**Kick-off: crop-spraying drone for the provincial plant-protection service**

The service treats small and terraced plots that tractors can't reach, and today its crews walk them with knapsack sprayers. It will buy a battery-powered, four-rotor spraying drone by public tender. We plan for 300 a year. This is a middle-priced product: bids are compared on price, but also on repairs over several seasons.

What it must do:

- Carry 10 L (10 kg) of liquid and spray at least 2.5 L/min in total, over a strip at least 3 m wide from 2 m above the crop.
- Weigh no more than 17 kg with battery and empty tank, and no more than 28 kg at take-off.
- Have total thrust of at least 1.5 times its loaded weight at nominal battery voltage.
- Use the service's existing packs: 44.4 V, 16 Ah, 172 wide x 238 long x 110 mm high, 4.5 kg, with a handle on the front face. Crews change them by hand, without tools.
- Draw no more than 4.2 kW in a loaded hover, and stay up at least 7 minutes at full weight on 80% of a pack.
- Pack down, by one person without tools, to 800 x 800 mm and 700 mm high for a pickup bed.
- Give the pilot a forward view, warn of obstacles and follow the ground.
- Survive a touchdown at 1 m/s with a full tank.
- Resist dust, crop chemicals and hosing down: IP65 for the electronics.
- Have one hand-operated disconnection that cuts all power.
- Let a district workshop change a motor, its controller or an arm's wiring without soldering.

Layout, materials, processes and suppliers are open.

The designer's answer:

**What the load asks of each rotor**

My parts add up to about 18.5 kg with the battery, so 10 L brings the craft to 28.5 kg, or 280 N. Each rotor lifts 70 N in hover. I size the structure for 140 N per rotor, its full thrust on a full pack. The other load cases are the touchdown, and the tank and battery hanging from the frame in a hard climb.

**Large propellers, set in an X**

Hover power decides the flight time. Ideal power is inversely proportional to propeller diameter, so 24 inch propellers would need 1.25 times the power of 30 inch ones. They would pack smaller, but the pack's energy is fixed, so I take 30 inch.

The rotors stand 700 mm from the centre. Neighbours are 990 mm apart and their 762 mm discs clear each other by 228 mm. A plus layout would put one rotor in front of the pilot's camera; an X leaves the nose free. With four rotors, losing a motor brings the craft down. For that reason the motors have no fuses.

**Direct drive, close to its rating**

In hover a propeller needs 2.6 N m at 2950 rpm: 2.6 x 309 rad/s = 0.80 kW. An outrunner of 100 rpm/V gives 0.095 N m/A, so it takes 27 A in hover and 55 A at its 5.2 N m peak. The controller is rated for 80 A. The motor's rated torque is 2.85 N m, so a loaded hover uses 91% of it. A bigger motor would run cooler, but four of them would add to a mass that is already too high. The windings' heat is to be measured in hover; if they overheat, the motor must grow.

The shaft runs in two 12 x 24 x 6 sealed bearings inside the stator's post, under a wave spring's preload. A thick washer below the lower bearing stops thrust from lifting the rotor off.

**Arms that fold round the body**

Arms that come off would expose a power plug and a hose joint to spray at every trip. Mine stay on and swing 137 degrees, all clockwise, each along one side of the body. The blades fold back along the arm. The packed craft is about 690 x 670 mm.

The arms are bought carbon tube, 40 x 37 mm. At the edge of its clamp a tube sees 140 N x 0.561 m = 79 N m; over a section modulus of 1680 mm³ that is 47 MPa. The same tube in aluminium would weigh 0.5 kg more over the 2.5 m used.

**Locking the fold**

At the fold the bending is 140 N x 0.367 m = 51 N m. A toggle latch would have to press the 54 mm faces together with 51 / 0.027 = 1.9 kN. Instead, two half-lapped aluminium ends form one cone, and a fluted sleeve screws over it on an M46 x 2 thread. Cone and thread lie about 41 mm apart, so the sleeve alone would carry the bending as a pair of 1.25 kN forces. Nine turns by hand free the fold, and a greased O-ring should keep the sleeve from working loose, which a vibration test has to show.

The upright 6 mm hinge pin sits 32 mm to the side, outside the cables' path. Its lugs share the bending. I estimate 190 to 240 MPa at their roots at full thrust. Against 6061's yield of about 276 that is a factor of only 1.15 where a break drops the craft, so both fold halves are made of 7075-T73, which yields at about 400 MPa and gives 1.7. It costs more and corrodes more easily, but resists cracking under load in wet chemicals, which the stronger T6 doesn't. The 1.7 is against yield; fatigue over several seasons must be worked out before release. The roots are rounded, and this joint is tested first.

**Hanging 14.5 kg without loading the hull**

The battery lies on a bent tray of 3 mm 5052 sheet, and the tank hangs under it. The tray's side flaps are bolted to the legs, and the legs run up into sockets under the frame. The moulded hull carries neither. At full thrust battery and liquid alone pull with 14.5 x 19.6 = 285 N; tray, bolts and tank inserts are still to be worked out for this and the tank's own weight. The battery slides in from the front above the tank and is held by two hook-and-loop straps.

The frame is two 2 mm carbon plates, bought milled to shape, 50 mm apart, with clamps for the arm tubes between them. Laser-cut aluminium is simpler to buy and cut, but would weigh 0.64 kg instead of 0.38, and the craft can't spare that. Glass outer plies keep the carbon from corroding the aluminium bolted to it; at 2.4 GHz the antennas still find their ground plane through them. The legs are 20 x 2 mm aluminium tube, splayed 20 degrees to skids 570 mm apart.

**Spraying in the downwash**

One nozzle hangs under each motor, its tip 283 mm above the ground. The nozzles stand 974 mm apart across the craft. A boom would reach wider, but it would have to fold as well. Four 110 degree fans pass 0.8 L/min each at 3 bar, 3.2 L/min together, from a diaphragm pump that is rated for 5 L/min open. The hoses run up the legs and along the arms, and slide in their ties as the arms fold.

**Power, cables and sealing**

A keyed anti-spark plug on one front leg, rated 150 A continuous, is the hand disconnection. A heavy-copper board spreads the current to the arms. Each arm has a finished harness inside its tubes, with slack coiled for the fold and a plug at each end.

Foam rings seal the hull above and below, rubber bungs close the tubes' mouths, and a membrane vent keeps the barometer at outside pressure. The compass lies under the canopy without a mast, so plus and minus leads run side by side. I expect under 4 degrees of heading error, still to be measured.

Camera, radars, pump, flow meter, avionics, blades, stators and magnet rings are bought.

**Processes for 300 a year**

Clamps and heat sinks start as aluminium extrusions, so little is milled away. Fold halves and motor bodies are turned, then milled. Shells, tees and mounts repeat enough to pay for moulds in glass-filled nylon, which ask for even walls and draft. The tank is rotationally moulded HDPE, because its tool costs less than a blow mould; the shape needs generous radii. The canopy is thermoformed ASA. The single plug holder is printed.

**Building and repairing it**

Tray, leg frames and tank come first, then the hull on the leg sockets. Complete arms are laid into their seats and capped, and the upper plate, avionics and canopy follow. For repairs, the motor unplugs under the controller's finned lid, the controller unplugs from the arm's harness, and the harness draws out of the tube's mouth once the arm is out of its seat, its bonded dowel is driven out and its bung is pulled. The two fuses are reached with the canopy off.

**Check against the brief**

- **17 kg empty:** missed, about 18.5 kg, although the carbon plates save about 0.3 kg. The other 1.5 kg has to be worked out part by part, from lock sleeves and pod clamps to the tank's wall, and will probably raise the price.
- **28 kg at take-off:** missed with 10 L, at 28.5 kg. Within the limit it carries about 9.5 L. Without those 1.5 kg it would take off at 27 kg with 10 L.
- **10 L:** the thrust lifts it; the tank's volume is to be measured.
- **Thrust ratio 1.5:** met by calculation, 4 x 116 / 280 = 1.66 at 44.4 V. It sinks to 1.5 at 42 V.
- **4.2 kW:** 3.2 kW at the shafts over an assumed 85% efficiency, with about 0.1 kW for pump and electronics, is 3.9 kW. To be tested.
- **7 minutes:** 0.8 x 710 Wh / 3.9 kW = 8.7 minutes. To be tested.
- **Flow:** the nozzles pass 3.2 L/min at 3 bar against the 2.5 asked; the pump's curve must show that it holds that pressure. The 3 m strip is to be tested.
- **Packed size:** met, about 690 x 670 mm and 634 mm high against 800 x 800 and 700, all by hand.
- **Battery:** changes without tools, but its fit is open. Lip and stop stand 236 mm apart, so the 238 mm pack needs the 3 mm recess drawn in its front face. The service must confirm that recess and the plug, or lip and connector change.
- **Forward view, obstacles and ground:** provided by a camera and two radars; to be tested in flight.
- **Touchdown at 1 m/s:** estimated limit 1.1 m/s, to be tested. A harder landing bends the legs.
- **IP65:** to be tested. The folds themselves drain and aren't sealed. Crop chemicals: lamp caps, canopy and the aluminium clamps on bare carbon tube are still to be checked against the service's products.
- **Disconnection and repair without soldering:** met: one plug cuts all power, and motor, controller and harness unplug.
- **Price:** not costed.

The model below still has its full 18.5 kg. I hold back its release for that, because the mass breaks two limits of the tender.

design.py (build123d, millimetres) builds the pieces and their assembly, and ends with product, the parts list, where each made piece names the folder of its shop programs. Its other words: bodies: what moves as one, the first standing still; joins: how the copies of a body hold; joints: a tree, each at 0 in the pose drawn; holds_by: the pair that keeps a setting, or hand, or load; stops: copies that meet at the end of a range; followers: pushed along until they touch; cables: drawn only; order: each copy with the way it comes from, and how far; show: about six seconds of the product at work; comes_out: pulls right out; limbs: a latch, tab or flap that bends as part of its piece; carries: the load of its use; yearly: how many are made in a year; spec: the ratings, loads, sizes and flows of such a product; drives: what moves each axis; tools: tool points with their payload; balances: it walks, flies, swims or balances. Part 1 of 4:

FILE: design.py
"""Four-rotor 10 L crop sprayer with folding arms. The nose points to -y."""

from functools import cache
from math import atan, cos, degrees, pi, radians, sin, sqrt, tan

from build123d import *


# Layout
ROTOR_R = 700  # centre to each rotor axis
ARM_Z = 527  # arm axes above the floor
ARM_BEARINGS = (-45, 45, 135, 225)  # arms 1 to 4; 1 and 3 turn clockwise, seen from above
FOLD_R = 333  # centre to each fold
FOLD_ANGLE = 137  # there the pod's heel meets the stop on the next arm's rest
CLEAR = {3: 3.4, 4: 4.5, 5: 5.5}  # clearance holes
PITCH = {3: 0.5, 4: 0.7, 5: 0.8}
PILOT_D, PILOT_DEPTH = 2.4, 9  # for 2.9 mm thread-forming screws

# Arm tubes: rolled carbon 40 x 37, ground outside to h9
TUBE_D, TUBE_WALL = 40, 1.5
TUBE_BORE = TUBE_D - 2 * TUBE_WALL
TUBE_SEAT_D = 40.1  # bonded sockets
INNER_TUBE_FROM = 90
TUBE_TIP = 41  # the outer tube ends this far beyond the rotor axis
LEAD_HOLE_D, LEAD_HOLE_X = 22, -35  # under the speed controller
LEAD_BUSH_BORE, LEAD_BUSH_Z = 18.2, 15  # the tray's neck lines that hole, round the controller's sockets
XT60_FACE, XT60_PITCH, XT60_KEY, XT60_STANDING, XT60_LYING = (15.6, 8.2), 7.2, 2.7, 24, 26  # and the lengths of mated pairs
LEAD_D, SIGNAL_D, LAMP_LEAD_D, FEED_D = 4.2, 3, 2.4, 8.5  # 12 AWG for arms and phases, 6 AWG from the battery
ESC_LEADS = [(0, XT60_PITCH / 2, LEAD_D), (0, -XT60_PITCH / 2, LEAD_D), (-6.3, 0, SIGNAL_D), (6.3, 0, LAMP_LEAD_D)]  # in that neck
BUNG_T, BUNG_RIM, BUNG_PITCH_R, BUNG_SQUEEZE = 8, 2, 11, 1.2  # shuts the mouth of each inner tube
BUNG_LEADS = [(-90, 1, LEAD_D), (-90, -1, LEAD_D), (90, 0, SIGNAL_D)]  # round the arm from its left side, and the side of a pair
PAIR_TURN = 15  # each supply lead lies so far off the pair's middle
DRAIN_R, DRAIN_D = 190, 3  # under each inner tube, outside the hull
DOWEL_D, DOWEL_L, DOWEL_X = 4, 50, 8.5  # across the inner tube in its seat
SPIGOT_PIN_D, SPIGOT_PIN_L, SPIGOT_PIN_X = 3, 5, 36  # through spigot and outer tube, under the sleeve
PEG_X, PIN_PLAY = -33, 0.1  # a screw in the pod's platform enters the outer tube

# Fold: two half-lapped cones on an upright pin, drawn together by a sleeve; x = 0 at the pin
PIN_D, PIN_Y = 6, -32
LUG_R, FORK_H, KNUCKLE_H, LUG_PLAY = 6, 40, 24, 0.2
LUG_ROOT_Y, LUG_BACK_Y, LUG_FILLET = -22.6, -26, 5.5
GAP_ROOT_R, LAP_ROOT_R = 3, 1  # the fork shares the arm's bending with the sleeve, so its lugs have rounded roots
FLANGE_D = 54
FOLD_BORE, FOLD_MOUTH, FOLD_FLARE = 34, 38, 4  # both mouths flare where the leads bend
SOCKET_D, SOCKET_FROM, SOCKET_FLOOR = 45, -67, -9
SOCKET_RIB_D, SOCKET_RIBS_FROM, SOCKET_GROOVES, SOCKET_GROOVE_W = 50, -14, (-12.5, -9), 2
CONE_D, CONE_TO, CONE_TAPER = 50, 24, 1 / 12  # the sleeve can draw 3 further, which takes up 0.5 on the diameter
LOCK_D, LOCK_PITCH, LOCK_FROM, LOCK_TO = 46, 2, 41, 71  # M46 x 2
SPIGOT_FLOOR = 28
O_RING_D, O_RING_CORD, O_RING_X, O_RING_GROOVE = 42.9, 2, 31, 2.8  # squeezed by 12%
SLEEVE_FROM, SLEEVE_BORE, SLEEVE_THREAD_FROM, SLEEVE_TURNS, SLEEVE_OFF = 9, 46.4, 44, 9, 14  # turns that free the fold, and the sleeve
SLEEVE_END_D, FLUTES_TO, FLUTES, FLUTE_W, FLUTE_DEPTH = 50.5, 57, 30, 2.4, 0.8
SLEEVE_BEAD_D, SLEEVE_BEAD_W = 52, 2
RIVET_GRIP = 4.2
BIG_RIVETS = [(x, turn) for x in (-19, -34, -49) for turn in (0, 180)]  # along the arm, round it from the top
SMALL_RIVETS = [(x, turn) for x in (-27, -58) for turn in (90, 270)]
REST_T, REST_ROOT_T, REST_SCREWS_Y, REST_PAD_Y = 2.5, 4, (7, 15.5), 20
REST_PLAN = [(-8, 1), (8, 1), (8, 67), (-6, 67), (-13, 58), (-14, 44), (-8, 32)]
BARB_H, BARB_FLANK, BARB_RAMP, BARB_DROP = 2.8, 40, 25, 1.5  # on the rest's top; the ramp starts low, for a sagging arm
REST_STOP_X, REST_STOP_L, REST_STOP_H, REST_STOP_RIB = 39, 10, 5, 10  # along the folded pod

# Pod clamp; x = 0 on the rotor axis
CLAMP_FROM, CLAMP_WALL, CLAMP_SLIT = -53, 2, 1.5
PLATFORM_W, PLATFORM_Z, PLATFORM_T = 64, 24, 4
EAR_W, FOOT_W, FOOT_Z, FOOT_T = 12, 33, -33, 4.5
FOOT_SPAN, HEEL_Z = (-40, 20), -26.7  # beyond the foot the ears are cut back to a heel
HEEL_RELIEF_Z, HEEL_RELIEF_W = -22.5, 10  # one ear further, so that the rest's barb hooks the other
CLAMP_SCREWS_X, CLAMP_SCREW_Z = (-36, -11, 15.5), -25
WINDOWS_X, WINDOW_W, WINDOW_H, WINDOW_Z, WINDOW_R = (-26, -4, 18), 13, 28, 4, 4.5
PLATFORM_VENT, PLATFORM_VENT_Y = (38, 11), 22  # under the motor's own vents

# Motor, 8120 outrunner; z = 0 on the clamp's platform
MOTOR_D, MOTOR_WALL, MOTOR_PCD = 92, 2, 76
SKIRT_H, WEB_H, WEB_W, VENT_FILLET = 16.5, 7, 9, 5.5
SKIRT_BAND_D, SKIRT_BAND_H = 93, 8
REGISTER_D, REGISTER_H = 28, 1.5
POST_D, POST_FOOT_D, POST_TOP, POST_BORE = 32, 36, 43, 20.5
BEARING_BORE, BEARING_D, BEARING_W, LOWER_BEARING_Z = 12, 24, 6, 9  # 6901
BEARING_SEAT_D = 24.03  # F7, for retaining compound: warm aluminium would let go of a press fit
PRELOAD_BORE, PRELOAD_D, PRELOAD_T, PRELOAD_H = 19.6, 23.6, 0.3, 1.3  # a wave spring under the upper bearing: 2.1 free, 35 N as fitted
SHAFT_WASHER_T = 2  # DIN 7349: it bridges from the screw's head to the lower inner ring
PHASE_HOLE_D, PHASE_HOLE_Z = 12, 9  # for the phase leads' grommet
STATOR_D, STATOR_Z, STATOR_H, SLOTS, POLES = 81, 20, 20, 36, 42
RING_FROM, RING_TO, MAGNET_T, AIR_GAP = 17.2, 48, 3, 0.5
BELL_FROM, BELL_TOP, BELL_NOSE_D, BELL_SPOKES, SPOKE_W = 45.5, 52, 15.5, 6, 6
BELL_HUB_D, BELL_RIM_D, BELL_FILLET = 40, 82, 4.5
RIM_SLOTS, RIM_SLOT_Z, RIM_SLOT_H, RIM_SLOT_D, RIM_SLOT_R = 12, 48.6, 1.2, 16, 48.4  # each is the bite of a saw whose axis stands at that radius
SHAFT_HEAD_D, SHAFT_HEAD_H, SHAFT_PRESS, SHAFT_THREAD = 16, 2.5, 0.02, 13
SHAFT_BORE, SHAFT_BORE_L = 7, 26  # lightens it

# Propeller, 30 x 9 inch; z = 0 on the bell
PROP_R, PROP_PITCH, BLADE_PIVOT, BLADE_RISE = 381, 229, 29, 3
HUB_W, HUB_H, HUB_DISC_D, HUB_DISC_H, HUB_POST_D, HUB_FILLET = 22, 9, 42, 3.5, 10, 4.5
HUB_SCREWS = [(x, y) for x in (-7, 7) for y in (-14.5, 14.5)]
ROOT_D, ROOT_H, BLADE_WASHER_T, HUB_CAP_T = 24, 12.4, 1, 4
PIVOT_D, PIVOT_PRESS, PIVOT_PLAY, PIVOT_SPIGOT_D = 10, 0.03, 0.04, 8  # a steel post for each blade
PIVOT_HEAD_D, PIVOT_HEAD_H, PIVOT_SINK, PIVOT_THREAD = 13, 2, 0.2, 13.5
WAVE_BORE, WAVE_D, WAVE_T, WAVE_H = 10.2, 16, 0.2, 0.8  # 1.23 free; its 30 N give each pivot 0.05 N m of friction
SHIM_T = 0.2  # DIN 988, either side of that wave washer; they lie under the blade, so lift doesn't flatten it
BLADE_SEAT = HUB_H + 2 * SHIM_T + WAVE_H
HUB_TOP = BLADE_SEAT + ROOT_H + 2 * BLADE_WASHER_T
BLADE_CAMBER = 0.06  # two blades lift 70 N at 2950 rpm with 2.6 N m, and 140 N at 4170 rpm with 5.2 N m
BLADE_ROWS = [  # radius, leading edge, trailing edge, thickness, share of the full pitch angle
    (36, 9.5, -9.5, 10, 0), (44, 10, -10.5, 9.6, 0.02), (56, 14, -16, 8.4, 0.15), (74, 19, -28, 7, 0.45),
    (100, 22, -37, 6, 0.78), (140, 22, -35, 5, 1), (200, 21, -29, 4, 1), (270, 19, -22, 3.2, 1),
    (340, 17, -16, 2.4, 1), (370, 16, -14, 2, 1), (PROP_R, 10, -12, 1.2, 1),
]
BLADE_LEAD, BLADE_LAG = 142, 136  # how far a blade swings until it meets the hub, or its fellow

# Speed controller housing; x = 0 at its middle
ESC_X, ESC_L, ESC_W, ESC_WALL = -115, 123, 44, 2
ESC_SKIRT_Z, ESC_TOP = 8, 36
ESC_LID_T, ESC_FIN_TOP, ESC_FIN_LOW, ESC_FIN_STEP = 2.5, 49, 45, -22
ESC_FINS, ESC_FIN_T, ESC_FINS_L = 10, 1.1, 100
ESC_LID_SCREWS = [(x, y) for x in (-56, 56) for y in (-16.5, 16.5)]
ESC_LUG_X, ESC_LUG_Y, ESC_LUG_T = 66.5, 22, 4
ESC_NOTCH_W, ESC_NOTCH_Z = 12, 27.5  # the phase leads drop into it before the lid goes on
ESC_BOARD_T, ESC_SOCKET = 1.6, (3.6, 6, 4)  # and its keyed sockets for the signal and lamp leads
MR60_X, MR60_L, MR60_FACE, MR60_PITCH = 21, 26, (20.5, 8.5), 6.5  # the mated phase plug, under the lid
BAND_X, BAND_W, BAND_T, BAND_SCREW_Y, BAND_EAR_Z = -54, 10, 2.2, 26, 3.5

# Tip lamp and drop nozzle
LAMP_L, LAMP_D, LAMP_RIB_D, LAMP_RIBS, LAMP_SPIGOT, LAMP_WALL = 21, 38, 44, 12, 12, 2
LAMP_SCREW_X, LAMP_SCREW_TURN, LAMP_PEG_HOLE_D = 34, 35, 3  # two screws tap into the clamp's underside, and their shanks peg the cap
STEM_X, STEM_D, STEM_WALL, STEM_L = -11, 14, 1, 110
STEM_SCREWS = [(x, y) for x in (-18.5, 18.5) for y in (-12, 12)]
MOUNT_T, MOUNT_BOSS_D, MOUNT_BOSS_H, MOUNT_SLEEVE_D, MOUNT_H, MOUNT_FLOOR = 3, 35, 19, 20, 64, 39
MOUNT_RIBS, MOUNT_RIB_W, MOUNT_RIB_H = 6, 2, 0.9
MOUNT_SLOT = 1  # the screws of one jaw can move so far each way as the clamp closes
HOSE_SLOT_W, HOSE_SLOT_L, HOSE_SLOT_AT = 9, 30, 50  # down from the stem's top
NOZZLE_L, NOZZLE_CAP_L = 35, 22
TIE_W, TIE_T, TIE_REACH, INNER_TIE_R, OUTER_TIE_R, LEG_TIE_Z = 3.6, 1.2, 10, 250, 521, 398  # hose ties

PLATE_T, SEAT_H = 2, 25
SEAT_GAP = 0.1  # seat and cap shut on each other, which limits the tube's squeeze
SEAT_W, SEAT_L, SEAT_BOLT_Y, SEAT_CHANNEL_W, SEAT_CHANNEL_H = 59, 45, 25, 30, 2.6
DECK_Z = ARM_Z - SEAT_H  # top of the lower plate
BELLY_Z = DECK_Z - PLATE_T
ROOF_Z = ARM_Z + SEAT_H + PLATE_T  # top of the upper plate
SEAT_ACCESS_D, SEAT_ACCESS_Y = 8.5, -8  # over a leg socket's screw
UPPER_PLAN = (125, 130, 130, 146)  # half width, nose, tail, across the corners
ROOF_WINDOWS = [(0, y, 100, 36) for y in (-58, 58)] + [(x, 0, 34, 52) for x in (-43, 43)]  # place and size; over the board's plugs and fuses
ANTENNAS, ANTENNA_H, ANTENNA_STUD_D, ANTENNA_STUD_L, COAX_D = [(35, -87), (-35, -87)], 30, 6, 7, 2  # under the canopy, 0.6 wavelengths apart
BREATHER_Y, BREATHER_D, BREATHER_PITCH, BREATHER_THREAD = 103, 32, 1.5, 10  # M32 x 1.5, facing down in the lee of the battery
GROMMETS, GROMMET_HOLE = [(105, -20), (-105, -20)], 25
BOARD_W, BOARD_T, BOARD_HOLES, BOARD_HOLE_D, BOARD_POST = 90, 2, 76, 3.2, 10
BOARD_FEED = [(-9, -9), (-25, -25)]  # plus and minus, on the side away from the compass
BOARD_PUMP, BOARD_MODULE, BOARD_FUSES = (-29, 29), (-17, 17), [(-16.5, 34), (-34, 16.5)]  # outlets and their upright fuse holders
XT60_AT, XT30_PITCH, XT_HOLE, FEED_HOLE = 31, 5, 2.7, 5.6
SINK_Y, SINK_L, SINK_W, SINK_H, SINK_BASE, SINK_FINS, SINK_FIN_T = -103, 78, 66, 12, 4.5, 10, 1.8
SINK_SCREWS = [(x, y) for x in (-33, 33) for y in (-21.4, 21.4)]
SINK_WINDOW = (54, 44)

# Body shells and canopy
SHELL_PLAN = (140, 161, 172, 161)  # half width, nose, tail, across the corners, at the arms' height
SHELL_FROM, SHELL_TO, SHELL_WALL, SHELL_DRAFT, SHELL_FILLET = 487, 567, 2.8, 3, 9
FLOOR_OPENING, TOP_OPENING = (130, 140, 140, 149), (127, 140, 142, 148)
COLLAR_HOLE, COLLAR_D = 45, 50
COLUMNS = [(x, y) for x in (-22, 22) for y in (-148, 148)]
POSTS = [(x, y) for x in (-49, 49) for y in (-148, 148)]
FLANK_POSTS = [(x, y) for x in (-125, 125) for y in (-60, 60)]
CANOPY_POSTS = POSTS + FLANK_POSTS
BOSS_D, COLUMN_D, COLUMN_BORE = 7, 10, 6.2
SEAM_H, SEAM_SKIRT, SEAM_PLAY = 2, 1.4, 0.2  # the upper shell's rim laps over a lip on the lower
GROOVE_DEPTH = 1.3
CANOPY_PLAN = (142.4, 166.5, 174.4, 163.4)
CANOPY_T, CANOPY_LEDGE, CANOPY_RIM, CANOPY_CHEEK = 1.6, 571, 555, (-133, -163)
CROWN_FACETS = [(131, 90, 41), (154, 45, 36), (154, 135, 36), (140, 0, 20), (141, 180, 21)]  # foot, bearing, slope
CROWN_WAVE = [(0, 607), (30, 605.5), (58, 603.5), (85, 606), (110, 606), (150, 600)]
CROWN_DISHES = [(0, -165, 40, 35)] + [(x, y, 6, 52) for x, y in FLANK_POSTS]  # a scoop over the camera, and the screws' seats: place, radius, slope
SEAL_INSET, SEAL_W, SEAL_T, SEAL_GAP = 1.5, 4, 3.5, 2.4  # foam, squeezed by 31%
COAMING_W, BELLY_SEAL_W, BELLY_SEAL_T = 2.6, 3.5, 3.5  # round the floor's opening
CAMERA_Z, CAMERA_SCREW_X, CAMERA_LEAD_D = 547, 32, 10
CAMERA_PAD, CAMERA_GASKET_T = (80, 18), 2  # the pad stands on the upper shell, through a notch in the canopy
CAMERA_NOTCH_W, CAMERA_NOTCH_Z, CAMERA_GAP = 82, 558, 2.8  # the canopy's skirt lifts out behind the camera
CAMERA_BOSS_D, CAMERA_BOSS_H = 7, 1.4  # they set the gasket's squeeze

# Landing gear; each side has z up its legs and x outward, from the skid's axis
SKID_X, SKID_Z, SKID_L, SPLAY = 285, 16, 470, 20
LEG_D, LEG_WALL, LEG_Y, LEG_TO = 20, 2, 65, 496
RUNGS_Z, RUNG_H, RUNG_T, RUNG_BOLT_Y, RUNG_COLLAR_H = (136, 355), 20, 7, 28, 28
RUNG_PANELS_Y, RUNG_PANEL, RUNG_PANEL_DEPTH = (-43, -13, 0, 13, 43), (10.5, 13, 2), 0.8  # sunk between slanted ribs: width, height, lean
CLAMP_T, SPLIT_GAP = 2.8, 0.3  # wall of the moulded halves, and how far each stays off the middle
TEE_L, TEE_H, TEE_EAR_T, TEE_BOSS_H, TEE_BOLT = 36, 42, 4.3, 9.5, (17.3, 24)
TEE_PIP_Z, TEE_PIP_D, TEE_PIP_H = 30, 4, 1.5  # enters a cross hole in the leg
PAD_D, PAD_L, PAD_DEPTH = 32, 50, 42
PAD_GROOVES, PAD_GROOVE_W, PAD_GROOVE_DEPTH = (9, 18), 1, 0.5  # from the tip
LEG_SOCKET_D, LEG_SOCKET_FROM, LEG_BOLT_Z = 26, 468, 481
LEG_BLOCK, LEG_BLOCK_Z, LEG_BLOCK_R, LEG_SCREW_PITCH = (-28, 14, 34), 498, 4, 24  # inboard, outboard, width
LEG_STEP_X, LEG_STEP_H = -18, 8  # the block's inboard corner is cut away for the battery to pass
LEG_SCREW_X = LEG_Y + SEAT_BOLT_Y * sqrt(2)  # two of each socket's four screws are seat bolts
SEAT_R = (LEG_SCREW_X + LEG_Y) / sqrt(2)
SEAT_BOLT_X = LEG_SCREW_PITCH / sqrt(2)
PLUG_X, PLUG_Y, PLUG_Z, PLUG_FACE, PLUG_L = 22, -10, 437, (16, 32), 19  # the mated face, from the front +x leg
CONTACT_D, CONTACT_PITCH, SHROUD_L, SHROUD_WALL, SHROUD_KEY = 8, 15, 12, 1.2, 3

# Tank: facets as a point, the bearing of their normal from the nose, and its elevation
TANK_WALL, TANK_FILLET, TANK_EDGE, TANK_TOP, TANK_CREASE, TANK_BOTTOM = 3, 8, 5, 365, 312, 213
NECK_Y, NECK_D, NECK_TOP, NECK_BORE, NECK_PITCH, NECK_THREAD = 246, 104, 394, 90, 4, 15
SUMP_Z, SPOUT_Y, SPOUT_D, SPOUT_Z, SPOUT_BORE, SPOUT_PITCH, SPOUT_THREAD = 200, 175, 36, 186, 20, 2, 8.5
WELD_LIP, WELD_FLANGE = 2, 4  # neck and spout are spin-welded into the tank
BAY_Z, RADAR_Y, RADAR_Z, GROUND_RADAR_Y, GROUND_RADAR_Z = 351.5, -148, 299, -82, 236
CHANNEL_W, CHANNEL_TO, CHANNEL_Z = 44, 20, 224  # along the belly, from the ground radar to the pump
TANK_FACETS = [
    ((0, 0, TANK_TOP), 0, 90), ((0, 0, TANK_BOTTOM), 0, -90),
    ((130, -161, TANK_CREASE), 0, 16), ((130, -161, TANK_CREASE), 57, 15), ((158, 0, TANK_CREASE), 90, 24),
    ((0, -164, 264), 0, -55), ((130, -161, TANK_CREASE), 28, -39), ((130, -161, TANK_CREASE), 57, -37),
    ((158, 0, TANK_CREASE), 90, -40),
    ((158, 116, TANK_CREASE), 110, 15), ((137, 174, TANK_CREASE), 123, 4),
    ((54, 302, TANK_CREASE), 155, 3), ((0, 317, TANK_CREASE), 180, 3),
    ((158, 116, TANK_CREASE), 110, -36), ((137, 174, TANK_CREASE), 123, -36),
    ((54, 302, TANK_CREASE), 155, -44), ((0, 317, TANK_CREASE), 180, -51),
]
NUT_BODY_D, NUT_L, NUT_HEAD_D, NUT_HEAD_T = 5.6, 8.2, 8, 1  # heat-set inserts
POCKET_D, POCKET_L, POCKET_DRILLED = 5, 12, 9.8
TRAY_SCREWS = [(x, y) for x in (-118, 118) for y in (-14, 45, 104)]  # about the full tank's centre
RADAR_SCREWS = [(x, z) for x in (-36, 36) for z in (-21, 21)]
GROUND_RADAR_SCREWS = [(x, y) for x in (-52, 52) for y in (-19, 19)]
PUMP_Y, PUMP_Z, PORT_X, PORT_Z = 42, 181, -11, 173
PUMP_SCREWS = [(x, y) for x in (-39, 39) for y in (-33, 33)]
METER_X, JUNCTION_Y = -72, 102
BRANCH_AT = (102, 45, 231)
CAP_D, CAP_FROM, CAP_WALL, CAP_LOBES = 122, 372.4, 3, 8
CAP_GASKET_T, CAP_SQUEEZE = 3, 1  # soft closed-cell EPDM, 35 kPa on the neck's rim

# Battery and its tray
BATTERY_SIZE, BATTERY_FRONT = (172, 238, 110), -117
TRAY_T, TRAY_BEND_R, TRAY_Z, TRAY_W = 3, 3, 353.5, 140
TRAY_RAMP_X, TRAY_RAMP, TRAY_FLAP, TRAY_LIP, TRAY_STOP, TRAY_LIP_W = 87.5, 50, 33, 12.5, 24, 56
WING_FROM, FLAP_FROM, WING_FLARE, WING_NOTCH_R = -48, -76, (115, 134), 12  # each wing widens forward to reach the front leg
GUIDE_TO, GUIDE_H, GUIDE_PLAY = -53, 30, 1.5  # a rail either side of the battery's nose
BATTERY_RECESS, BATTERY_PLAY = 3, 0.5  # the front lip stands in the recess of the battery's face
BED_X, BED_SIZE = 59, (18, 200, 2)  # foam strips under the battery
TRAY_WING_Z = TANK_TOP + NUT_HEAD_T
STRAPS_Y, STRAP_W, STRAP_T, STRAP_X, STRAP_SLOT_W = (-30, 45), 20, 1.2, 72, 6

ON = (Align.CENTER, Align.CENTER, Align.MIN)
UNDER = (Align.CENTER, Align.CENTER, Align.MAX)
DOWN, TO_X, FROM_X, TO_Y, FROM_Y = Rot(180, 0, 0), Rot(0, 90, 0), Rot(0, -90, 0), Rot(-90, 0, 0), Rot(90, 0, 0)
BOTH = (1, -1)


# Sketches and features that several pieces share


def outline(points, plane=Plane.XY, radius=0):
    """A polygon on a plane, with rounded corners if a radius is given."""
    area = sum(a[0] * b[1] - a[1] * b[0] for a, b in zip(points, points[1:] + points[:1]))
    with BuildSketch(plane) as sketch:
        Polygon(*(points if area > 0 else points[::-1]), align=None)
        if radius:
            fillet(sketch.vertices(), radius)
    return sketch.sketch


def about_z(profile):
    """The half section of a round piece, from (radius, z) points."""
    return outline(profile, Plane.XZ)


def about_x(profile):
    """The half section of a round piece, from (radius, x) points."""
    return outline([(x, r) for r, x in profile])


def octagon(plan, inset=0, z=0, radius=SHELL_FILLET):
    """The body's eight-sided plan, drawn in by inset."""
    side, nose, tail, corner = (size - inset for size in plan)
    reach = corner * sqrt(2)
    half = [(reach - nose, -nose), (side, side - reach), (side, reach - side), (reach - tail, tail)]
    return outline(half + [(-x, y) for x, y in half[::-1]], Plane.XY.offset(z), radius)


def peg(d, height, draft=1, mode=Mode.ADD):
    """A drafted boss or core pin from the current locations, upward or (negative height) downward."""
    tip = d / 2 - abs(height) * tan(radians(draft))
    if height > 0:
        Cone(d / 2, tip, height, align=ON, mode=mode)
    else:
        Cone(tip, d / 2, -height, align=UNDER, mode=mode)


def at_z(points, z):
    return [(x, y, z) for x, y in points]


def facet(point, bearing, elevation, side=1):
    b, e = radians(bearing), radians(elevation)
    return Plane((side * point[0], *point[1:]), z_dir=(side * sin(b) * cos(e), -cos(b) * cos(e), sin(e)))


def faceted(facets, radius, grow=0, sides=BOTH):
    """A convex body inside its facets and their mirror images, with every edge rounded."""
    with BuildPart() as body:
        Box(1400, 1400, 1400)
        for point, bearing, elevation in facets:
            for side in sides if bearing % 180 else sides[:1]:
                split(bisect_by=facet(point, bearing, elevation, side).offset(-radius), keep=Keep.BOTTOM)
        offset(amount=radius + grow, kind=Kind.ARC)
    return body.part


# Body shells, canopy and tank


def shell_inset(z):
    return abs(z - ARM_Z) * tan(radians(SHELL_DRAFT))


def shell_body(z, inset=0):
    """The drafted octagon from the arms' height to z."""
    with BuildPart() as body:
        loft([octagon(SHELL_PLAN, inset + shell_inset(h), h - ARM_Z, SHELL_FILLET - inset - shell_inset(h)) for h in (ARM_Z, z)], ruled=True)
    return body.part


def shell_face(reach, bearing):
    """The lower shell's outer face on that bearing from the nose: x across, y up from the arms' height."""
    b = radians(bearing)
    normal = facet((0, 0, 0), bearing, -SHELL_DRAFT).z_dir
    return Plane((reach * sin(b), -reach * cos(b), 0), x_dir=(cos(b), sin(b), 0), z_dir=normal)


def collar_seats():
    with BuildPart() as seats:
        for bearing in ARM_BEARINGS:
            with Locations(Rot(0, 0, bearing) * Pos(SHELL_PLAN[3], 0, 0) * TO_X):
                Cylinder(COLLAR_HOLE / 2, 20)
    return seats.part


def seam_lip():
    """The lower shell's lip, which stops at the arm collars."""
    inset = SEAM_SKIRT + SEAM_PLAY
    with BuildSketch() as lip:
        add(octagon(SHELL_PLAN, inset, radius=SHELL_FILLET - inset))
        add(octagon(SHELL_PLAN, SHELL_WALL, radius=SHELL_FILLET - SHELL_WALL), mode=Mode.SUBTRACT)
        with PolarLocations(SHELL_PLAN[3], len(ARM_BEARINGS), ARM_BEARINGS[0]):
            Rectangle(20, COLLAR_D + 2, mode=Mode.SUBTRACT)
    return lip.sketch


def make_lower_shell():
    """The ribbed tub under the arms; z = 0 at the arms' height."""
    bottom, floor = SHELL_FROM - ARM_Z, SHELL_FROM + SHELL_WALL - ARM_Z
    low, coaming = bottom - 2, BELLY_Z - SEAL_GAP - ARM_Z
    rib = lambda x, w, top: [(x - w / 2 - 0.4, low), (x + w / 2 + 0.4, low), (x + w / 2, top), (x - w / 2, top)]
    nose = [rib(8 * k, 4.6, -11) for k in range(-3, 4)]
    nose += [[(s * 35, low), (s * 63, low), (s * 62, -3), (s * 52, -3), (s * 36, -18)] for s in BOTH]
    corner = [rib(9.5 * k, 4.6, -27 + abs(k) * 2) for k in (-1.5, -0.5, 0.5, 1.5)]
    corner += [rib(s * 41, 19, -4) for s in BOTH]
    with BuildPart() as shell:
        add(shell_body(SHELL_FROM))
        add(shell_body(SHELL_FROM + SHELL_WALL, SHELL_WALL), mode=Mode.SUBTRACT)
        extrude(octagon(FLOOR_OPENING, -COAMING_W, floor, SHELL_FILLET + COAMING_W), coaming - floor, taper=1)
        extrude(octagon(FLOOR_OPENING, z=bottom), coaming - bottom, taper=-1, mode=Mode.SUBTRACT)
        faces = [(SHELL_PLAN[1], 0, nose), (SHELL_PLAN[2], 180, nose[:7])] + [(SHELL_PLAN[3], b + 90, corner) for b in ARM_BEARINGS]
        for reach, bearing, grooves in faces:
            extrude([outline(g, shell_face(reach, bearing)).face() for g in grooves], GROOVE_DEPTH, both=True, mode=Mode.SUBTRACT)
        add(collar_seats(), mode=Mode.SUBTRACT)
        extrude(seam_lip(), SEAM_H)
        with Locations(*at_z(COLUMNS, floor)):  # the upper shell is screwed to these
            peg(BOSS_D + 1, -floor)
        with Locations(*at_z(COLUMNS, 0)):
            peg(PILOT_D, -PILOT_DEPTH, 0.5, Mode.SUBTRACT)
        with Locations(*at_z(COLUMNS, bottom)):
            peg(4.8, -bottom - PILOT_DEPTH - 3, mode=Mode.SUBTRACT)
        with Locations(*at_z(POSTS, floor)):  # and these to the lower plate
            peg(BOSS_D, BELLY_Z - ARM_Z - floor)
        with Locations(*at_z(POSTS, BELLY_Z - ARM_Z)):
            peg(PILOT_D, -PILOT_DEPTH, 0.5, Mode.SUBTRACT)
    return shell.part


def make_belly_seal():
    """Closed-cell foam between the coaming and the lower plate, drawn at its free height."""
    with BuildPart() as seal:
        extrude(octagon(FLOOR_OPENING, 0.3 - BELLY_SEAL_W, radius=SHELL_FILLET + BELLY_SEAL_W - 0.3), BELLY_SEAL_T)
        extrude(octagon(FLOOR_OPENING, 0.3, radius=SHELL_FILLET - 0.3), BELLY_SEAL_T, mode=Mode.SUBTRACT)
    return seal.part


def upper_shell_moulding():
    """The ring over the arms that carries the canopy; z = 0 at the arms' height."""
    top = SHELL_TO - ARM_Z
    ceiling, post = top - SHELL_WALL, CANOPY_LEDGE - CANOPY_T - ARM_Z
    with BuildPart() as shell:
        add(shell_body(SHELL_TO))
        add(shell_body(SHELL_TO - SHELL_WALL, SHELL_WALL), mode=Mode.SUBTRACT)
        extrude(octagon(TOP_OPENING, z=ceiling), SHELL_WALL, mode=Mode.SUBTRACT)
        with Locations(*at_z(FLANK_POSTS, ceiling)):
            Cylinder(BOSS_D / 2 + 2, SHELL_WALL, align=ON)
        extrude(octagon(SHELL_PLAN, SEAM_SKIRT, radius=SHELL_FILLET - SEAM_SKIRT), SEAM_H + SEAM_PLAY, mode=Mode.SUBTRACT)
        add(collar_seats(), mode=Mode.SUBTRACT)
        with Locations(*at_z(COLUMNS, ceiling)):  # screw wells
            peg(COLUMN_D + 1.2, -ceiling)
        with Locations(*at_z(COLUMNS, top)):
            peg(COLUMN_BORE + 1.2, SHELL_WALL - top, mode=Mode.SUBTRACT)
        with Locations(*at_z(COLUMNS, 0)):
            Cylinder(CLEAR[3] / 2, SHELL_WALL, align=ON, mode=Mode.SUBTRACT)
        with Locations(*at_z(CANOPY_POSTS, top)):  # the canopy's posts set the squeeze of its seal
            peg(BOSS_D - 0.6, post - top)
        with Locations(*at_z(CANOPY_POSTS, ceiling)):
            peg(BOSS_D - 0.6, -6)
        with Locations(*at_z(CANOPY_POSTS, post)):
            peg(PILOT_D, -PILOT_DEPTH, 0.5, Mode.SUBTRACT)
    return shell.part


def canopy_body(inset=0, bottom=0):
    """The canopy as a solid, drawn in by inset; z = 0 at the arms' height."""
    ledge = CANOPY_LEDGE - ARM_Z - inset
    lean = tan(radians(SHELL_DRAFT))
    wave = [(x, z - ARM_Z - inset) for x, z in CROWN_WAVE]
    with BuildPart() as crown:
        with BuildSketch(Plane.XZ):
            with BuildLine():
                Spline(*[(-x, z) for x, z in wave[:0:-1]], *wave)
                Polyline(wave[-1], (wave[-1][0], ledge), (-wave[-1][0], ledge), (-wave[-1][0], wave[-1][1]))
            make_face()
        extrude(amount=200, both=True)
        for foot, bearing, slope in CROWN_FACETS:
            point = (foot * sin(radians(bearing)), -foot * cos(radians(bearing)), CANOPY_LEDGE - ARM_Z)
            for side in BOTH if bearing % 180 else (1,):
                split(bisect_by=facet(point, bearing, 90 - slope, side).offset(-inset), keep=Keep.BOTTOM)
        fillet([e for e in crown.edges() if e.center().Z > ledge + 1], 10 - inset)
        for x, y, r, slope in CROWN_DISHES:
            foot, spread = r + inset * tan(radians(slope / 2)), 1 / tan(radians(slope))
            with Locations(Pos(x, y, ledge - 1) * Rot(0, 0, 180 * (x < 0) - 90 * (x == 0))):
                Cone(foot - spread, foot + 30 * spread, 31, align=ON, mode=Mode.SUBTRACT)
    with BuildPart() as body:
        loft([octagon(CANOPY_PLAN, inset + z * lean, z, SHELL_FILLET + 2 - inset - z * lean) for z in (bottom, ledge)], ruled=True)
        fillet(body.edges().group_by(Axis.Z)[-1], 3.2 - inset)
        add(crown.part)
    return body.part


NOSE = Plane((0, -CANOPY_PLAN[1] + (CAMERA_Z - ARM_Z) * tan(radians(SHELL_DRAFT)), CAMERA_Z - ARM_Z), x_dir=(1, 0, 0), z_dir=facet((0, 0, 0), 0, SHELL_DRAFT).z_dir)


CAMERA_BACK = CAMERA_GAP + (CANOPY_PLAN[1] - SHELL_PLAN[1]) * cos(radians(SHELL_DRAFT))  # from the camera's body to the shell
CAMERA_SEAT = NOSE.offset(CAMERA_GAP - CAMERA_BACK).location
CAMERA_SCREWS = [(CAMERA_SCREW_X, 0), (-CAMERA_SCREW_X, 0)]
CAMERA_HOLES = [(0, CAMERA_LEAD_D)] + [(x, CLEAR[3]) for x, _ in CAMERA_SCREWS]


def make_upper_shell():
    """Drilled for the camera's screws and the plug of its lead."""
    with BuildPart() as shell:
        add(upper_shell_moulding())
        for x, d in CAMERA_HOLES:
            with Locations(CAMERA_SEAT * Pos(x, 0)):
                Cylinder(d / 2, 2 * SHELL_WALL + 1, mode=Mode.SUBTRACT)
    return shell.part


def make_canopy():
    """A formed lid with a faceted crown; its skirt runs down over the nose."""
    rim = CANOPY_RIM - ARM_Z
    with BuildPart() as canopy:
        add(canopy_body())
        add(canopy_body(CANOPY_T, -1), mode=Mode.SUBTRACT)
        extrude(outline([(CANOPY_CHEEK[1], 0), (CANOPY_CHEEK[0], rim), (200, rim), (200, -2), (CANOPY_CHEEK[1], -2)], Plane.YZ), 200, both=True, mode=Mode.SUBTRACT)
        with Locations(*at_z(CANOPY_POSTS, CANOPY_LEDGE - ARM_Z)):
            Cylinder(CLEAR[3] / 2, 8, mode=Mode.SUBTRACT)
        with Locations((0, -CANOPY_PLAN[1], CAMERA_NOTCH_Z - ARM_Z)):
            Box(CAMERA_NOTCH_W, 12, CAMERA_NOTCH_Z - ARM_Z + 1, align=UNDER, mode=Mode.SUBTRACT)
    return canopy.part


def make_canopy_seal():
    """Closed-cell foam, drawn at its free height."""
    inset = shell_inset(SHELL_TO) + SEAL_INSET
    with BuildPart() as seal:
        extrude(octagon(SHELL_PLAN, inset), SEAL_T)
        extrude(octagon(SHELL_PLAN, inset + SEAL_W, radius=SHELL_FILLET - SEAL_W), SEAL_T, mode=Mode.SUBTRACT)
    return seal.part


def make_camera_gasket():
    """Closed-cell foam, drawn at its free height."""
    with BuildPart() as gasket:
        with BuildSketch():
            RectangleRounded(*CAMERA_PAD, 3)
            Circle(CAMERA_LEAD_D / 2, mode=Mode.SUBTRACT)
            with Locations(*CAMERA_SCREWS):
                Circle(CAMERA_BOSS_D / 2 + 0.2, mode=Mode.SUBTRACT)
        extrude(amount=CAMERA_GASKET_T)
    return gasket.part


def drafted_box(half, front, back, low, high, draft, x=None):
    """The six facets of a pad or recess whose sides lean by draft; x moves it off the middle."""
    z = high if draft > 0 else low
    sides = [((half, 0, z), 90, draft)] if x is None else [((x + half, 0, z), 90, draft), ((x - half, 0, z), 270, draft)]
    return sides + [((0, front, z), 0, draft), ((0, back, z), 180, draft), ((0, 0, high), 0, 90), ((0, 0, low), 0, -90)]


RECESS_HALF, RECESS_TOP, RECESS_DRAFT = 46, 335, 8
RADAR_RECESS = [((RECESS_HALF, 0, RECESS_TOP), 90, RECESS_DRAFT), ((0, RADAR_Y, 0), 180, 0), ((0, -260, 0), 0, 0), ((0, 0, RECESS_TOP), 0, 90), ((0, 0, 180), 0, -90)]


def belly_recess(inset):
    """The ground radar's recess, and the channel that runs aft from it."""
    with BuildPart() as recess:
        add(faceted(drafted_box(62, -200, -42, 180, GROUND_RADAR_Z, 10), 3, inset))
        add(faceted(drafted_box(CHANNEL_W / 2, GROUND_RADAR_Y, CHANNEL_TO, 190, CHANNEL_Z, 10), TANK_EDGE, inset))
        fillet(recess.edges(Select.NEW), TANK_EDGE + 1 - inset)
    return recess.part


@cache
def tank_body(inset=0):
    """The tank as a solid, drawn in by inset, in the craft's frame."""
    hollows = [
        faceted(drafted_box(97, -260, 138, BAY_Z, 420, -20), 5, inset),  # battery bay
        faceted(RADAR_RECESS, 3, inset),
        belly_recess(inset),
    ]
    for side in BOTH:  # two pockets under each shoulder, and a stiffening flute down each flank
        hollows += [faceted(drafted_box(24, y - 9, y + 9, 240, 301, 2, x=160), 6, inset, (side,)) for y in (-88, 88)]
        flank = facet((158, 0, TANK_CREASE), 90, -40, side)
        hollows.append(Solid.make_cylinder(25 + inset, 320, Plane(flank.offset(18).origin, z_dir=(side * sin(radians(40)), 0, cos(radians(40)))).offset(-160)))
    with BuildPart() as body:
        add(faceted(TANK_FACETS, TANK_FILLET, -inset))
        add(faceted(drafted_box(40, 125, 226, SUMP_Z, 290, -3), 6, -inset))  # sump
        fillet(body.edges(Select.NEW), TANK_WALL + inset)
        for hollow in hollows:
            add(hollow, mode=Mode.SUBTRACT)
            fillet(body.edges(Select.NEW), TANK_EDGE - inset)  # powder doesn't fill a sharp edge
    return body.part


TANK_NUTS = (
    [Pos(x, y, TANK_TOP) for x, y in TRAY_SCREWS]
    + [Pos(x, RADAR_Y, RADAR_Z + z) * FROM_Y for x, z in RADAR_SCREWS]
    + [Pos(x, GROUND_RADAR_Y + y, GROUND_RADAR_Z) * DOWN for x, y in GROUND_RADAR_SCREWS]
    + [Pos(x, PUMP_Y + y, TANK_BOTTOM) * DOWN for x, y in PUMP_SCREWS]
)


def tank_bosses(inset=0):
    """The moulded pockets for the inserts, or with an inset the wall that closes round them."""
    with BuildPart() as boss:
        Cylinder(POCKET_D / 2 + inset, POCKET_L + inset, align=UNDER)
        fillet(boss.edges().group_by(Axis.Z)[0], inset + 1.5)
    return [place * boss.part for place in TANK_NUTS]


def make_tank():
    with BuildPart() as liquid:
        add(tank_body(TANK_WALL))
        add(tank_bosses(TANK_WALL), mode=Mode.SUBTRACT)
    with BuildPart() as tank:
        add(tank_body())
        add([liquid.part, *tank_bosses()], mode=Mode.SUBTRACT)
        with Locations(*TANK_NUTS):
            Cylinder(NUT_BODY_D / 2, POCKET_DRILLED, align=UNDER, mode=Mode.SUBTRACT)
        with Locations((0, NECK_Y, TANK_TOP)):
            Cylinder(NECK_BORE / 2 + WELD_LIP, 3 * TANK_WALL, mode=Mode.SUBTRACT)
        with Locations((0, SPOUT_Y, SUMP_Z)):
            Cylinder(SPOUT_BORE / 2 + WELD_LIP, 3 * TANK_WALL, mode=Mode.SUBTRACT)
    return tank.part


def fitting_section(d, bore, height, pitch):
    """Outside of a spin-weld fitting from its mouth to its lip; z = 0 on the tank."""
    r, lip, shoulder = d / 2, bore / 2 + WELD_LIP - 0.05, pitch
    return [(r - 0.65 * pitch, height), (r, height - 0.65 * pitch), (r, shoulder), (r + WELD_FLANGE - pitch / 2, shoulder), (r + WELD_FLANGE, shoulder / 2), (r + WELD_FLANGE, 0), (lip, 0), (lip, -TANK_WALL)]


NECK, SPOUT = (NECK_D, NECK_BORE, NECK_TOP - TANK_TOP, NECK_PITCH), (SPOUT_D, SPOUT_BORE, SUMP_Z - SPOUT_Z, SPOUT_PITCH)


def fitting(d, bore, height, pitch):
    with BuildPart() as ring:
        revolve(about_z([*fitting_section(d, bore, height, pitch), (bore / 2, -TANK_WALL), (bore / 2, height)]), Axis.Z)
    return ring.part


def make_filler_neck():
    return fitting(*NECK)


def make_drain_spout():
    return fitting(*SPOUT)


CAP_SEAT = NECK_TOP + CAP_GASKET_T - CAP_SQUEEZE - CAP_FROM  # the cap's ceiling, with the gasket squeezed
CAP_TOP = CAP_SEAT + CAP_WALL
CAP_THREAD = (6.6, 17.6)  # three turns over a plain skirt; the gasket lies in the relief above
CAP_SKIRT_D = NECK_D + 0.6
VENT_D, CAP_RING_R, CAP_RIB_W, CAP_RIB_H = 10, 27, 2.4, 3


def make_filler_cap():
    """A lobed screw cap with a ribbed top; its coarse thread is cut after moulding."""
    r = NECK_D / 2
    with BuildPart() as cap:
        revolve(about_z([
            (CAP_SKIRT_D / 2, 0), (r + 2.9, 0), (r + 2.6, CAP_TOP - 1.5), (r + 1.1, CAP_TOP), (VENT_D / 2, CAP_TOP), (VENT_D / 2, CAP_SEAT),
            (r, CAP_SEAT), (r, CAP_THREAD[0]), (CAP_SKIRT_D / 2 - 0.1, CAP_THREAD[0]),
        ]), Axis.Z)
        with BuildSketch() as grips:
            with PolarLocations((r + 1.4 + CAP_D / 2) / 2, CAP_LOBES):
                with GridLocations(0, 9, 1, 2):
                    Rectangle(CAP_D / 2 - r - 1.4, 2.8)
        extrude(grips.sketch, CAP_TOP - 3, taper=1)
        with BuildSketch(Plane.XY.offset(CAP_TOP)) as ribs:
            Circle(CAP_RING_R)
            Circle(CAP_RING_R - CAP_RIB_W, mode=Mode.SUBTRACT)
            with PolarLocations(38, 4, 45):
                Rectangle(26, CAP_RIB_W)
        extrude(ribs.sketch, CAP_RIB_H)
    return cap.part


def make_cap_gasket():
    with BuildPart() as gasket:
        Cylinder(NECK_D / 2 + 0.04, CAP_GASKET_T, align=UNDER)
        Cylinder(NECK_BORE / 2, CAP_GASKET_T, align=UNDER, mode=Mode.SUBTRACT)
    return gasket.part


# Centre frame

ARMS = [Rot(0, 0, bearing) * Pos(0, 0, ARM_Z) for bearing in ARM_BEARINGS]
SEAT_HOLES = [(x, y) for x in (-SEAT_BOLT_X, SEAT_BOLT_X) for y in (-SEAT_BOLT_Y, SEAT_BOLT_Y)]
SEAT_BOLTS = [tuple((arm * Pos(SEAT_R + x, y, 0)).position)[:2] for arm in ARMS for x, y in SEAT_HOLES]
PINCH_HOLES, PINCH_HEAD_D, PINCH_THREAD = [(0, SEAT_BOLT_Y), (0, -SEAT_BOLT_Y)], 8, 11.5
PINCH_SCREWS = [tuple((arm * Pos(SEAT_R + x, y, 0)).position)[:2] for arm in ARMS for x, y in PINCH_HOLES]
SEAT_TAPS = [(x, y) for x, y in SEAT_BOLTS if abs(y) > abs(x)]
SOCKET_SCREWS = [(sx * (LEG_SCREW_X + k * LEG_SCREW_PITCH / 2), sy * (LEG_Y - k * LEG_SCREW_PITCH / 2)) for sx in BOTH for sy in BOTH for k in BOTH]
BOARD_POSTS = [(BOARD_HOLES / sqrt(2) * x, BOARD_HOLES / sqrt(2) * y) for x, y in ((1, 0), (0, 1), (-1, 0), (0, -1))]
SINK_HOLES = [(x, SINK_Y + y) for x, y in SINK_SCREWS]
LOWER_PLATE_INSET = 5.5


def make_lower_plate():
    with BuildPart() as plate:
        extrude(octagon(SHELL_PLAN, LOWER_PLATE_INSET, radius=6), PLATE_T)
        with BuildSketch():
            for points, d in ((SEAT_BOLTS + SOCKET_SCREWS, CLEAR[4]), (POSTS + BOARD_POSTS + SINK_HOLES, CLEAR[3]), (COLUMNS, 8.5), (GROMMETS, GROMMET_HOLE)):
                with Locations(*points):
                    Circle(d / 2)
            with Locations((0, BREATHER_Y)):
                Circle(BREATHER_D / 2 + 0.25)
            with Locations((0, SINK_Y)):
                RectangleRounded(*SINK_WINDOW, 4)
        extrude(amount=PLATE_T, mode=Mode.SUBTRACT)
    return plate.part


def make_upper_plate():
    """The avionics deck."""
    with BuildPart() as plate:
        extrude(octagon(UPPER_PLAN), PLATE_T)
        with BuildSketch():
            with Locations(*SEAT_BOLTS):
                Circle(CLEAR[4] / 2)
            with Locations(*PINCH_SCREWS):
                Circle(PINCH_HEAD_D / 2)
            with Locations(*ANTENNAS):
                Circle(ANTENNA_STUD_D / 2 + 0.25)
            for x, y, *size in ROOF_WINDOWS:
                with Locations((x, y)):
                    RectangleRounded(*size, 8)
        extrude(amount=PLATE_T, mode=Mode.SUBTRACT)
    return plate.part

def seat_section(spare=0):
    """With spare, the extrusion before its bore and joint faces are machined."""
    with BuildSketch(Plane.YZ) as section:
        with Locations((0, SEAT_GAP - spare)):
            Rectangle(SEAT_W, SEAT_H - SEAT_GAP + spare, align=(Align.CENTER, Align.MIN))
        Circle(TUBE_D / 2 - spare, mode=Mode.SUBTRACT)
        half = [(SEAT_CHANNEL_W / 2 + 4.5, SEAT_H), (SEAT_CHANNEL_W / 2 + 4.5, 15.5), (SEAT_CHANNEL_W / 2 + 1, 15.5), (SEAT_CHANNEL_W / 2 - 4, 19.8), (4, SEAT_H - SEAT_CHANNEL_H)]
        add(outline(half + [(-y, z) for y, z in half[::-1]]), mode=Mode.SUBTRACT)
    return section.sketch


def seat_half():
    """Grooved for the tube's dowel on both sides of its middle, so that it fits either way round."""
    with BuildPart() as half:
        extrude(seat_section(), SEAT_L / 2, both=True)
        with Locations(*[Pos(side * DOWEL_X, 0, SEAT_GAP) * TO_Y for side in BOTH]):
            Cylinder(DOWEL_D / 2, SEAT_W, mode=Mode.SUBTRACT)
    return half.part


def make_seat_cap():
    """The upper half of an inner tube's clamp between the plates."""
    with BuildPart() as cap:
        add(seat_half())
        with Locations(*SEAT_HOLES, *PINCH_HOLES):
            Cylinder(CLEAR[4] / 2, SEAT_H, align=ON, mode=Mode.SUBTRACT)
    return cap.part


def make_arm_seat():
    """The lower half: tapped on one side, while on the other the bolts pass on into a leg socket."""
    with BuildPart() as seat:
        add(seat_half())
        with Locations((0, SEAT_ACCESS_Y)):
            Cylinder(SEAT_ACCESS_D / 2, SEAT_H, align=ON, mode=Mode.SUBTRACT)
        for x, y in SEAT_HOLES:
            with Locations((x, y)):
                Cylinder(2 if y > 0 else CLEAR[4] / 2, SEAT_H, align=ON, mode=Mode.SUBTRACT)
        with Locations(*at_z(PINCH_HOLES, SEAT_GAP)):
            Cylinder(2, PINCH_THREAD, align=ON, mode=Mode.SUBTRACT)
    return seat.part


def comb(width, base, height, fins, thickness):
    """The section of a finned extrusion whose base lies on zero."""
    step = (width - thickness) / (fins - 1)
    points = [(width / 2, 0), (-width / 2, 0)]
    for k in range(fins):
        left = -width / 2 + k * step
        points += [(left, base)] * (k > 0) + [(left, height), (left + thickness, height)] + [(left + thickness, base)] * (k < fins - 1)
    return points


SINK_SECTION = comb(SINK_W, SINK_BASE, SINK_H, SINK_FINS, SINK_FIN_T)


def make_heat_sink():
    """Cools the power module through the lower plate."""
    with BuildPart() as sink:
        extrude(outline(SINK_SECTION, Plane.YZ), SINK_L / 2, both=True)
        with Locations(*SINK_SCREWS):
            Cylinder(1.5, SINK_BASE, align=ON, mode=Mode.SUBTRACT)
    return sink.part


def make_power_board():
    """Heavy-copper distribution board; an edge faces each arm."""
    with BuildPart() as board:
        with BuildSketch():
            RectangleRounded(BOARD_W, BOARD_W, 4)
            with GridLocations(BOARD_HOLES, BOARD_HOLES, 2, 2):
                Circle(BOARD_HOLE_D / 2, mode=Mode.SUBTRACT)
            with Locations(*BOARD_FEED):
                Circle(FEED_HOLE / 2, mode=Mode.SUBTRACT)
            with PolarLocations(XT60_AT, 4):
                with GridLocations(0, XT60_PITCH, 1, 2):
                    Circle(XT_HOLE / 2, mode=Mode.SUBTRACT)
            with Locations(BOARD_PUMP, BOARD_MODULE):
                with GridLocations(XT30_PITCH, 0, 2, 1):
                    Circle(XT_HOLE / 2, mode=Mode.SUBTRACT)
        extrude(amount=BOARD_T)
    return board.part


# Arms and folds

INNER_TUBE_L = FOLD_R + SOCKET_FLOOR - INNER_TUBE_FROM
OUTER_TUBE_L = ROTOR_R + TUBE_TIP - FOLD_R - SPIGOT_FLOOR
RIVET_HOLES = [(x, turn, 4.1) for x, turn in BIG_RIVETS] + [(x, turn, 3.1) for x, turn in SMALL_RIVETS]


def rivet_place(x, turn):
    return Rot(turn, 0, 0) * Pos(x, 0, SOCKET_D / 2)


DOWEL = Pos(SEAT_R - DOWEL_X - FOLD_R, 0, 0) * TO_Y
SPIGOT_PINS = [Rot(turn, 0, 0) * Pos(SPIGOT_PIN_X, 0, LOCK_D / 2) for turn in (0, 180)]
LAMP_SCREWS = [Rot(180 + side * LAMP_SCREW_TURN, 0, 0) * Pos(LAMP_SCREW_X, 0, TUBE_D / 2 + CLAMP_WALL) for side in BOTH]


def make_inner_tube():
    """Its dowel holds it in the seat and sets the fold's pin upright; x = 0 at that pin."""
    with BuildPart() as tube:
        with BuildSketch(Plane.YZ.offset(SOCKET_FLOOR)):
            Circle(TUBE_D / 2)
            Circle(TUBE_BORE / 2, mode=Mode.SUBTRACT)
        extrude(amount=-INNER_TUBE_L)
        for x, turn, d in RIVET_HOLES:
            with Locations(rivet_place(x, turn)):
                Cylinder(d / 2, 12, mode=Mode.SUBTRACT)
        with Locations(DOWEL):
            Cylinder((DOWEL_D + PIN_PLAY) / 2, DOWEL_L, mode=Mode.SUBTRACT)
        with Locations((DRAIN_R - FOLD_R, 0, 0)):
            Cylinder(DRAIN_D / 2, TUBE_D, align=UNDER, mode=Mode.SUBTRACT)
    return tube.part


def make_outer_tube():
    """Pinned in the spigot and pegged in the pod, which sets the motor upright; x = 0 on the rotor axis."""
    with BuildPart() as tube:
        with BuildSketch(Plane.YZ.offset(TUBE_TIP)):
            Circle(TUBE_D / 2)
            Circle(TUBE_BORE / 2, mode=Mode.SUBTRACT)
        extrude(amount=-OUTER_TUBE_L)
        with Locations((ESC_X + LEAD_HOLE_X, 0, 0)):
            Cylinder(LEAD_HOLE_D / 2, TUBE_D, align=ON, mode=Mode.SUBTRACT)
        with Locations(*[Pos(FOLD_R - ROTOR_R, 0, 0) * pin for pin in SPIGOT_PINS], Pos(PEG_X, 0, TUBE_D / 2)):
            Cylinder((SPIGOT_PIN_D + PIN_PLAY) / 2, 12, mode=Mode.SUBTRACT)
        with Locations(*LAMP_SCREWS):
            Cylinder(CLEAR[3] / 2, 12, mode=Mode.SUBTRACT)
    return tube.part


def cone_r(x):
    return CONE_D / 2 - (x - LUG_R) * CONE_TAPER


def socket_flange():
    """The fixed half's flange with its fork and the pad for the arm rest."""
    r = FLANGE_D / 2
    with BuildSketch(Plane.YZ) as flange:
        Circle(r)
        with Locations((PIN_Y - LUG_R, 0)):
            Rectangle(r, FORK_H, align=(Align.MIN, Align.CENTER))
        fillet([v for v in flange.vertices() if abs(abs(v.Y) - FORK_H / 2) < 0.01 and v.X > PIN_Y], LUG_FILLET)
        with Locations((0, -r)):
            Rectangle(REST_PAD_Y, r, align=Align.MIN)
        fillet([v for v in flange.vertices() if abs(v.X - REST_PAD_Y) < 0.01 and v.Y > 1 - r], LUG_FILLET)
    return flange.sketch


def lug_corners():
    """What is taken off a lug to round it about the pin."""
    with BuildPart() as corners:
        with Locations((0, PIN_Y, 0)):
            Box(2 * LUG_R + 1, LUG_R + 1, FLANGE_D, align=(Align.CENTER, Align.MAX, Align.CENTER))
            Cylinder(LUG_R, FLANGE_D, mode=Mode.SUBTRACT)
    return corners.part


REST_THREAD = 6


def make_fold_socket():
    """The fixed half: bonded and riveted on the inner tube."""
    r, seat = SOCKET_D / 2, TUBE_SEAT_D / 2
    with BuildPart() as half:
        extrude(socket_flange(), LUG_R, both=True)
        revolve(about_x([(0, SOCKET_FROM), (r - 0.5, SOCKET_FROM), (r, SOCKET_FROM + 0.5), (r, LUG_R), (cone_r(LUG_R), LUG_R), (cone_r(CONE_TO - 1), CONE_TO - 1), (cone_r(CONE_TO) - 0.5, CONE_TO - 0.3), (0, CONE_TO - 0.3)]), Axis.X)
        revolve(about_x([(0, SOCKET_RIBS_FROM), (SOCKET_RIB_D / 2, SOCKET_RIBS_FROM), (SOCKET_RIB_D / 2, -LUG_R), (0, -LUG_R)]), Axis.X)
        for x in SOCKET_GROOVES:
            revolve(about_x([(r, x), (FLANGE_D / 2, x), (FLANGE_D / 2, x + SOCKET_GROOVE_W), (r, x + SOCKET_GROOVE_W)]), Axis.X, mode=Mode.SUBTRACT)
        revolve(about_x([
            (0, SOCKET_FROM), (seat + 0.5, SOCKET_FROM), (seat, SOCKET_FROM + 0.5), (seat, SOCKET_FLOOR), (FOLD_BORE / 2, SOCKET_FLOOR),
            (FOLD_BORE / 2, -FOLD_FLARE), (FOLD_MOUTH / 2, 0), (FOLD_MOUTH / 2, CONE_TO), (0, CONE_TO),
        ]), Axis.X, mode=Mode.SUBTRACT)
        with BuildSketch() as lap:  # the half lap, which spares the fork
            Rectangle(CONE_TO, -LUG_BACK_Y, align=(Align.MIN, Align.MAX))
            fillet(lap.vertices().group_by(Axis.Y)[0].sort_by(Axis.X)[0], LAP_ROOT_R)
        extrude(amount=FLANGE_D, both=True, mode=Mode.SUBTRACT)
        with BuildSketch(Plane.YZ):  # the fork's gap
            with Locations((LUG_ROOT_Y, 0)):
                RectangleRounded(20, KNUCKLE_H + LUG_PLAY, GAP_ROOT_R, align=(Align.MAX, Align.CENTER))
        extrude(amount=3 * LUG_R, both=True, mode=Mode.SUBTRACT)
        add(lug_corners(), mode=Mode.SUBTRACT)
        with Locations((0, PIN_Y, 0)):
            Cylinder(PIN_D / 2, FORK_H, mode=Mode.SUBTRACT)
        for x, turn, d in RIVET_HOLES:
            with Locations(rivet_place(x, turn)):
                Cylinder(d / 2, 12, mode=Mode.SUBTRACT)
        with Locations(*[(0, y, -FLANGE_D / 2) for y in REST_SCREWS_Y]):
            Cylinder(1.5, REST_THREAD, align=ON, mode=Mode.SUBTRACT)
    return half.part


def make_fold_spigot():
    """The swinging half: bonded and pinned on the outer tube, and threaded for the sleeve."""
    r, seat, groove = LOCK_D / 2, TUBE_SEAT_D / 2, (O_RING_X - O_RING_GROOVE / 2, O_RING_X + O_RING_GROOVE / 2)
    with BuildPart() as half:
        revolve(about_x([
            (FOLD_BORE / 2, (FOLD_MOUTH - FOLD_BORE) / 2), (FOLD_MOUTH / 2, 0), (FLANGE_D / 2, 0), (FLANGE_D / 2, LUG_R), (cone_r(LUG_R), LUG_R), (cone_r(CONE_TO), CONE_TO), (r, CONE_TO + 1),
            (r, groove[0]), (O_RING_D / 2, groove[0]), (O_RING_D / 2, groove[1]), (r, groove[1]), (r, LOCK_TO - 1.3), (r - 1.3, LOCK_TO),
            (seat + 0.4, LOCK_TO), (seat, LOCK_TO - 0.4), (seat, SPIGOT_FLOOR), (FOLD_BORE / 2, SPIGOT_FLOOR),
        ]), Axis.X)
        with Locations((CONE_TO, 0, 0)):  # the half lap
            Box(CONE_TO + 1, FLANGE_D, 2 * FLANGE_D, align=(Align.MAX, Align.MIN, Align.CENTER), mode=Mode.SUBTRACT)
        with Locations((LUG_R, LUG_ROOT_Y, 0)):  # flats that pass the fork
            Box(2 * LUG_R, 20, FLANGE_D, align=(Align.MAX, Align.MAX, Align.CENTER), mode=Mode.SUBTRACT)
        extrude(outline([(LUG_R, LUG_ROOT_Y), (0, LUG_ROOT_Y), (0, PIN_Y), (LUG_R, PIN_Y)]), KNUCKLE_H / 2, both=True)
        with Locations((0, PIN_Y, 0)):  # the knuckle is round at its back too, to pass the fork's roots
            Cylinder(LUG_R, KNUCKLE_H)
            Cylinder((PIN_D + 0.03) / 2, KNUCKLE_H, mode=Mode.SUBTRACT)
        with Locations(*SPIGOT_PINS):
            Cylinder((SPIGOT_PIN_D + PIN_PLAY) / 2, 12, mode=Mode.SUBTRACT)
    return half.part


def sleeve_section():
    """The corners of the fluted extrusion."""
    r, half = FLANGE_D / 2, degrees(FLUTE_W / FLANGE_D)
    steps = [(-half, r), (-half / 2, r - FLUTE_DEPTH), (half / 2, r - FLUTE_DEPTH), (half, r)]
    return [(reach * cos(radians(360 * k / FLUTES + a)), reach * sin(radians(360 * k / FLUTES + a))) for k in range(FLUTES) for a, reach in steps]


SLEEVE_CONE_TO = LUG_R + (CONE_D - SLEEVE_BORE) / 2 / CONE_TAPER


def sleeve_nose():
    """From its outer end: the bead, the waist behind it, and the taper that runs up into the flutes."""
    bead = SLEEVE_BEAD_D / 2
    return [(bead - 0.5, LOCK_TO), (bead, LOCK_TO - 0.5), (bead, LOCK_TO - SLEEVE_BEAD_W), (SLEEVE_END_D / 2, LOCK_TO - 2 * SLEEVE_BEAD_W), (FLANGE_D / 2, FLUTES_TO)]


def make_lock_sleeve():
    """Its cone squeezes both halves of the fold together."""
    r, bore = FLANGE_D / 2, LOCK_D / 2
    with BuildPart() as sleeve:
        extrude(outline(sleeve_section(), Plane.YZ.offset(SLEEVE_FROM)), LOCK_TO - SLEEVE_FROM)
        revolve(about_x([
            (cone_r(SLEEVE_FROM) + 0.5, SLEEVE_FROM), (r + 1, SLEEVE_FROM), (r + 1, FLUTES_TO), *sleeve_nose()[::-1],
            (bore, LOCK_TO), (bore, SLEEVE_THREAD_FROM), (SLEEVE_BORE / 2, SLEEVE_THREAD_FROM - 1), (SLEEVE_BORE / 2, SLEEVE_CONE_TO), (cone_r(SLEEVE_FROM + 0.5), SLEEVE_FROM + 0.5),
        ]), Axis.X, mode=Mode.INTERSECT)
    return sleeve.part


def strip(points, thickness, plane, radius=None):
    """The section of bent sheet about its middle line; its inner bend radius is one thickness unless given."""
    with BuildSketch(plane) as section:
        with BuildLine():
            FilletPolyline(*points, radius=(radius or thickness) + thickness / 2)
        trace(line_width=thickness)
    return section.sketch
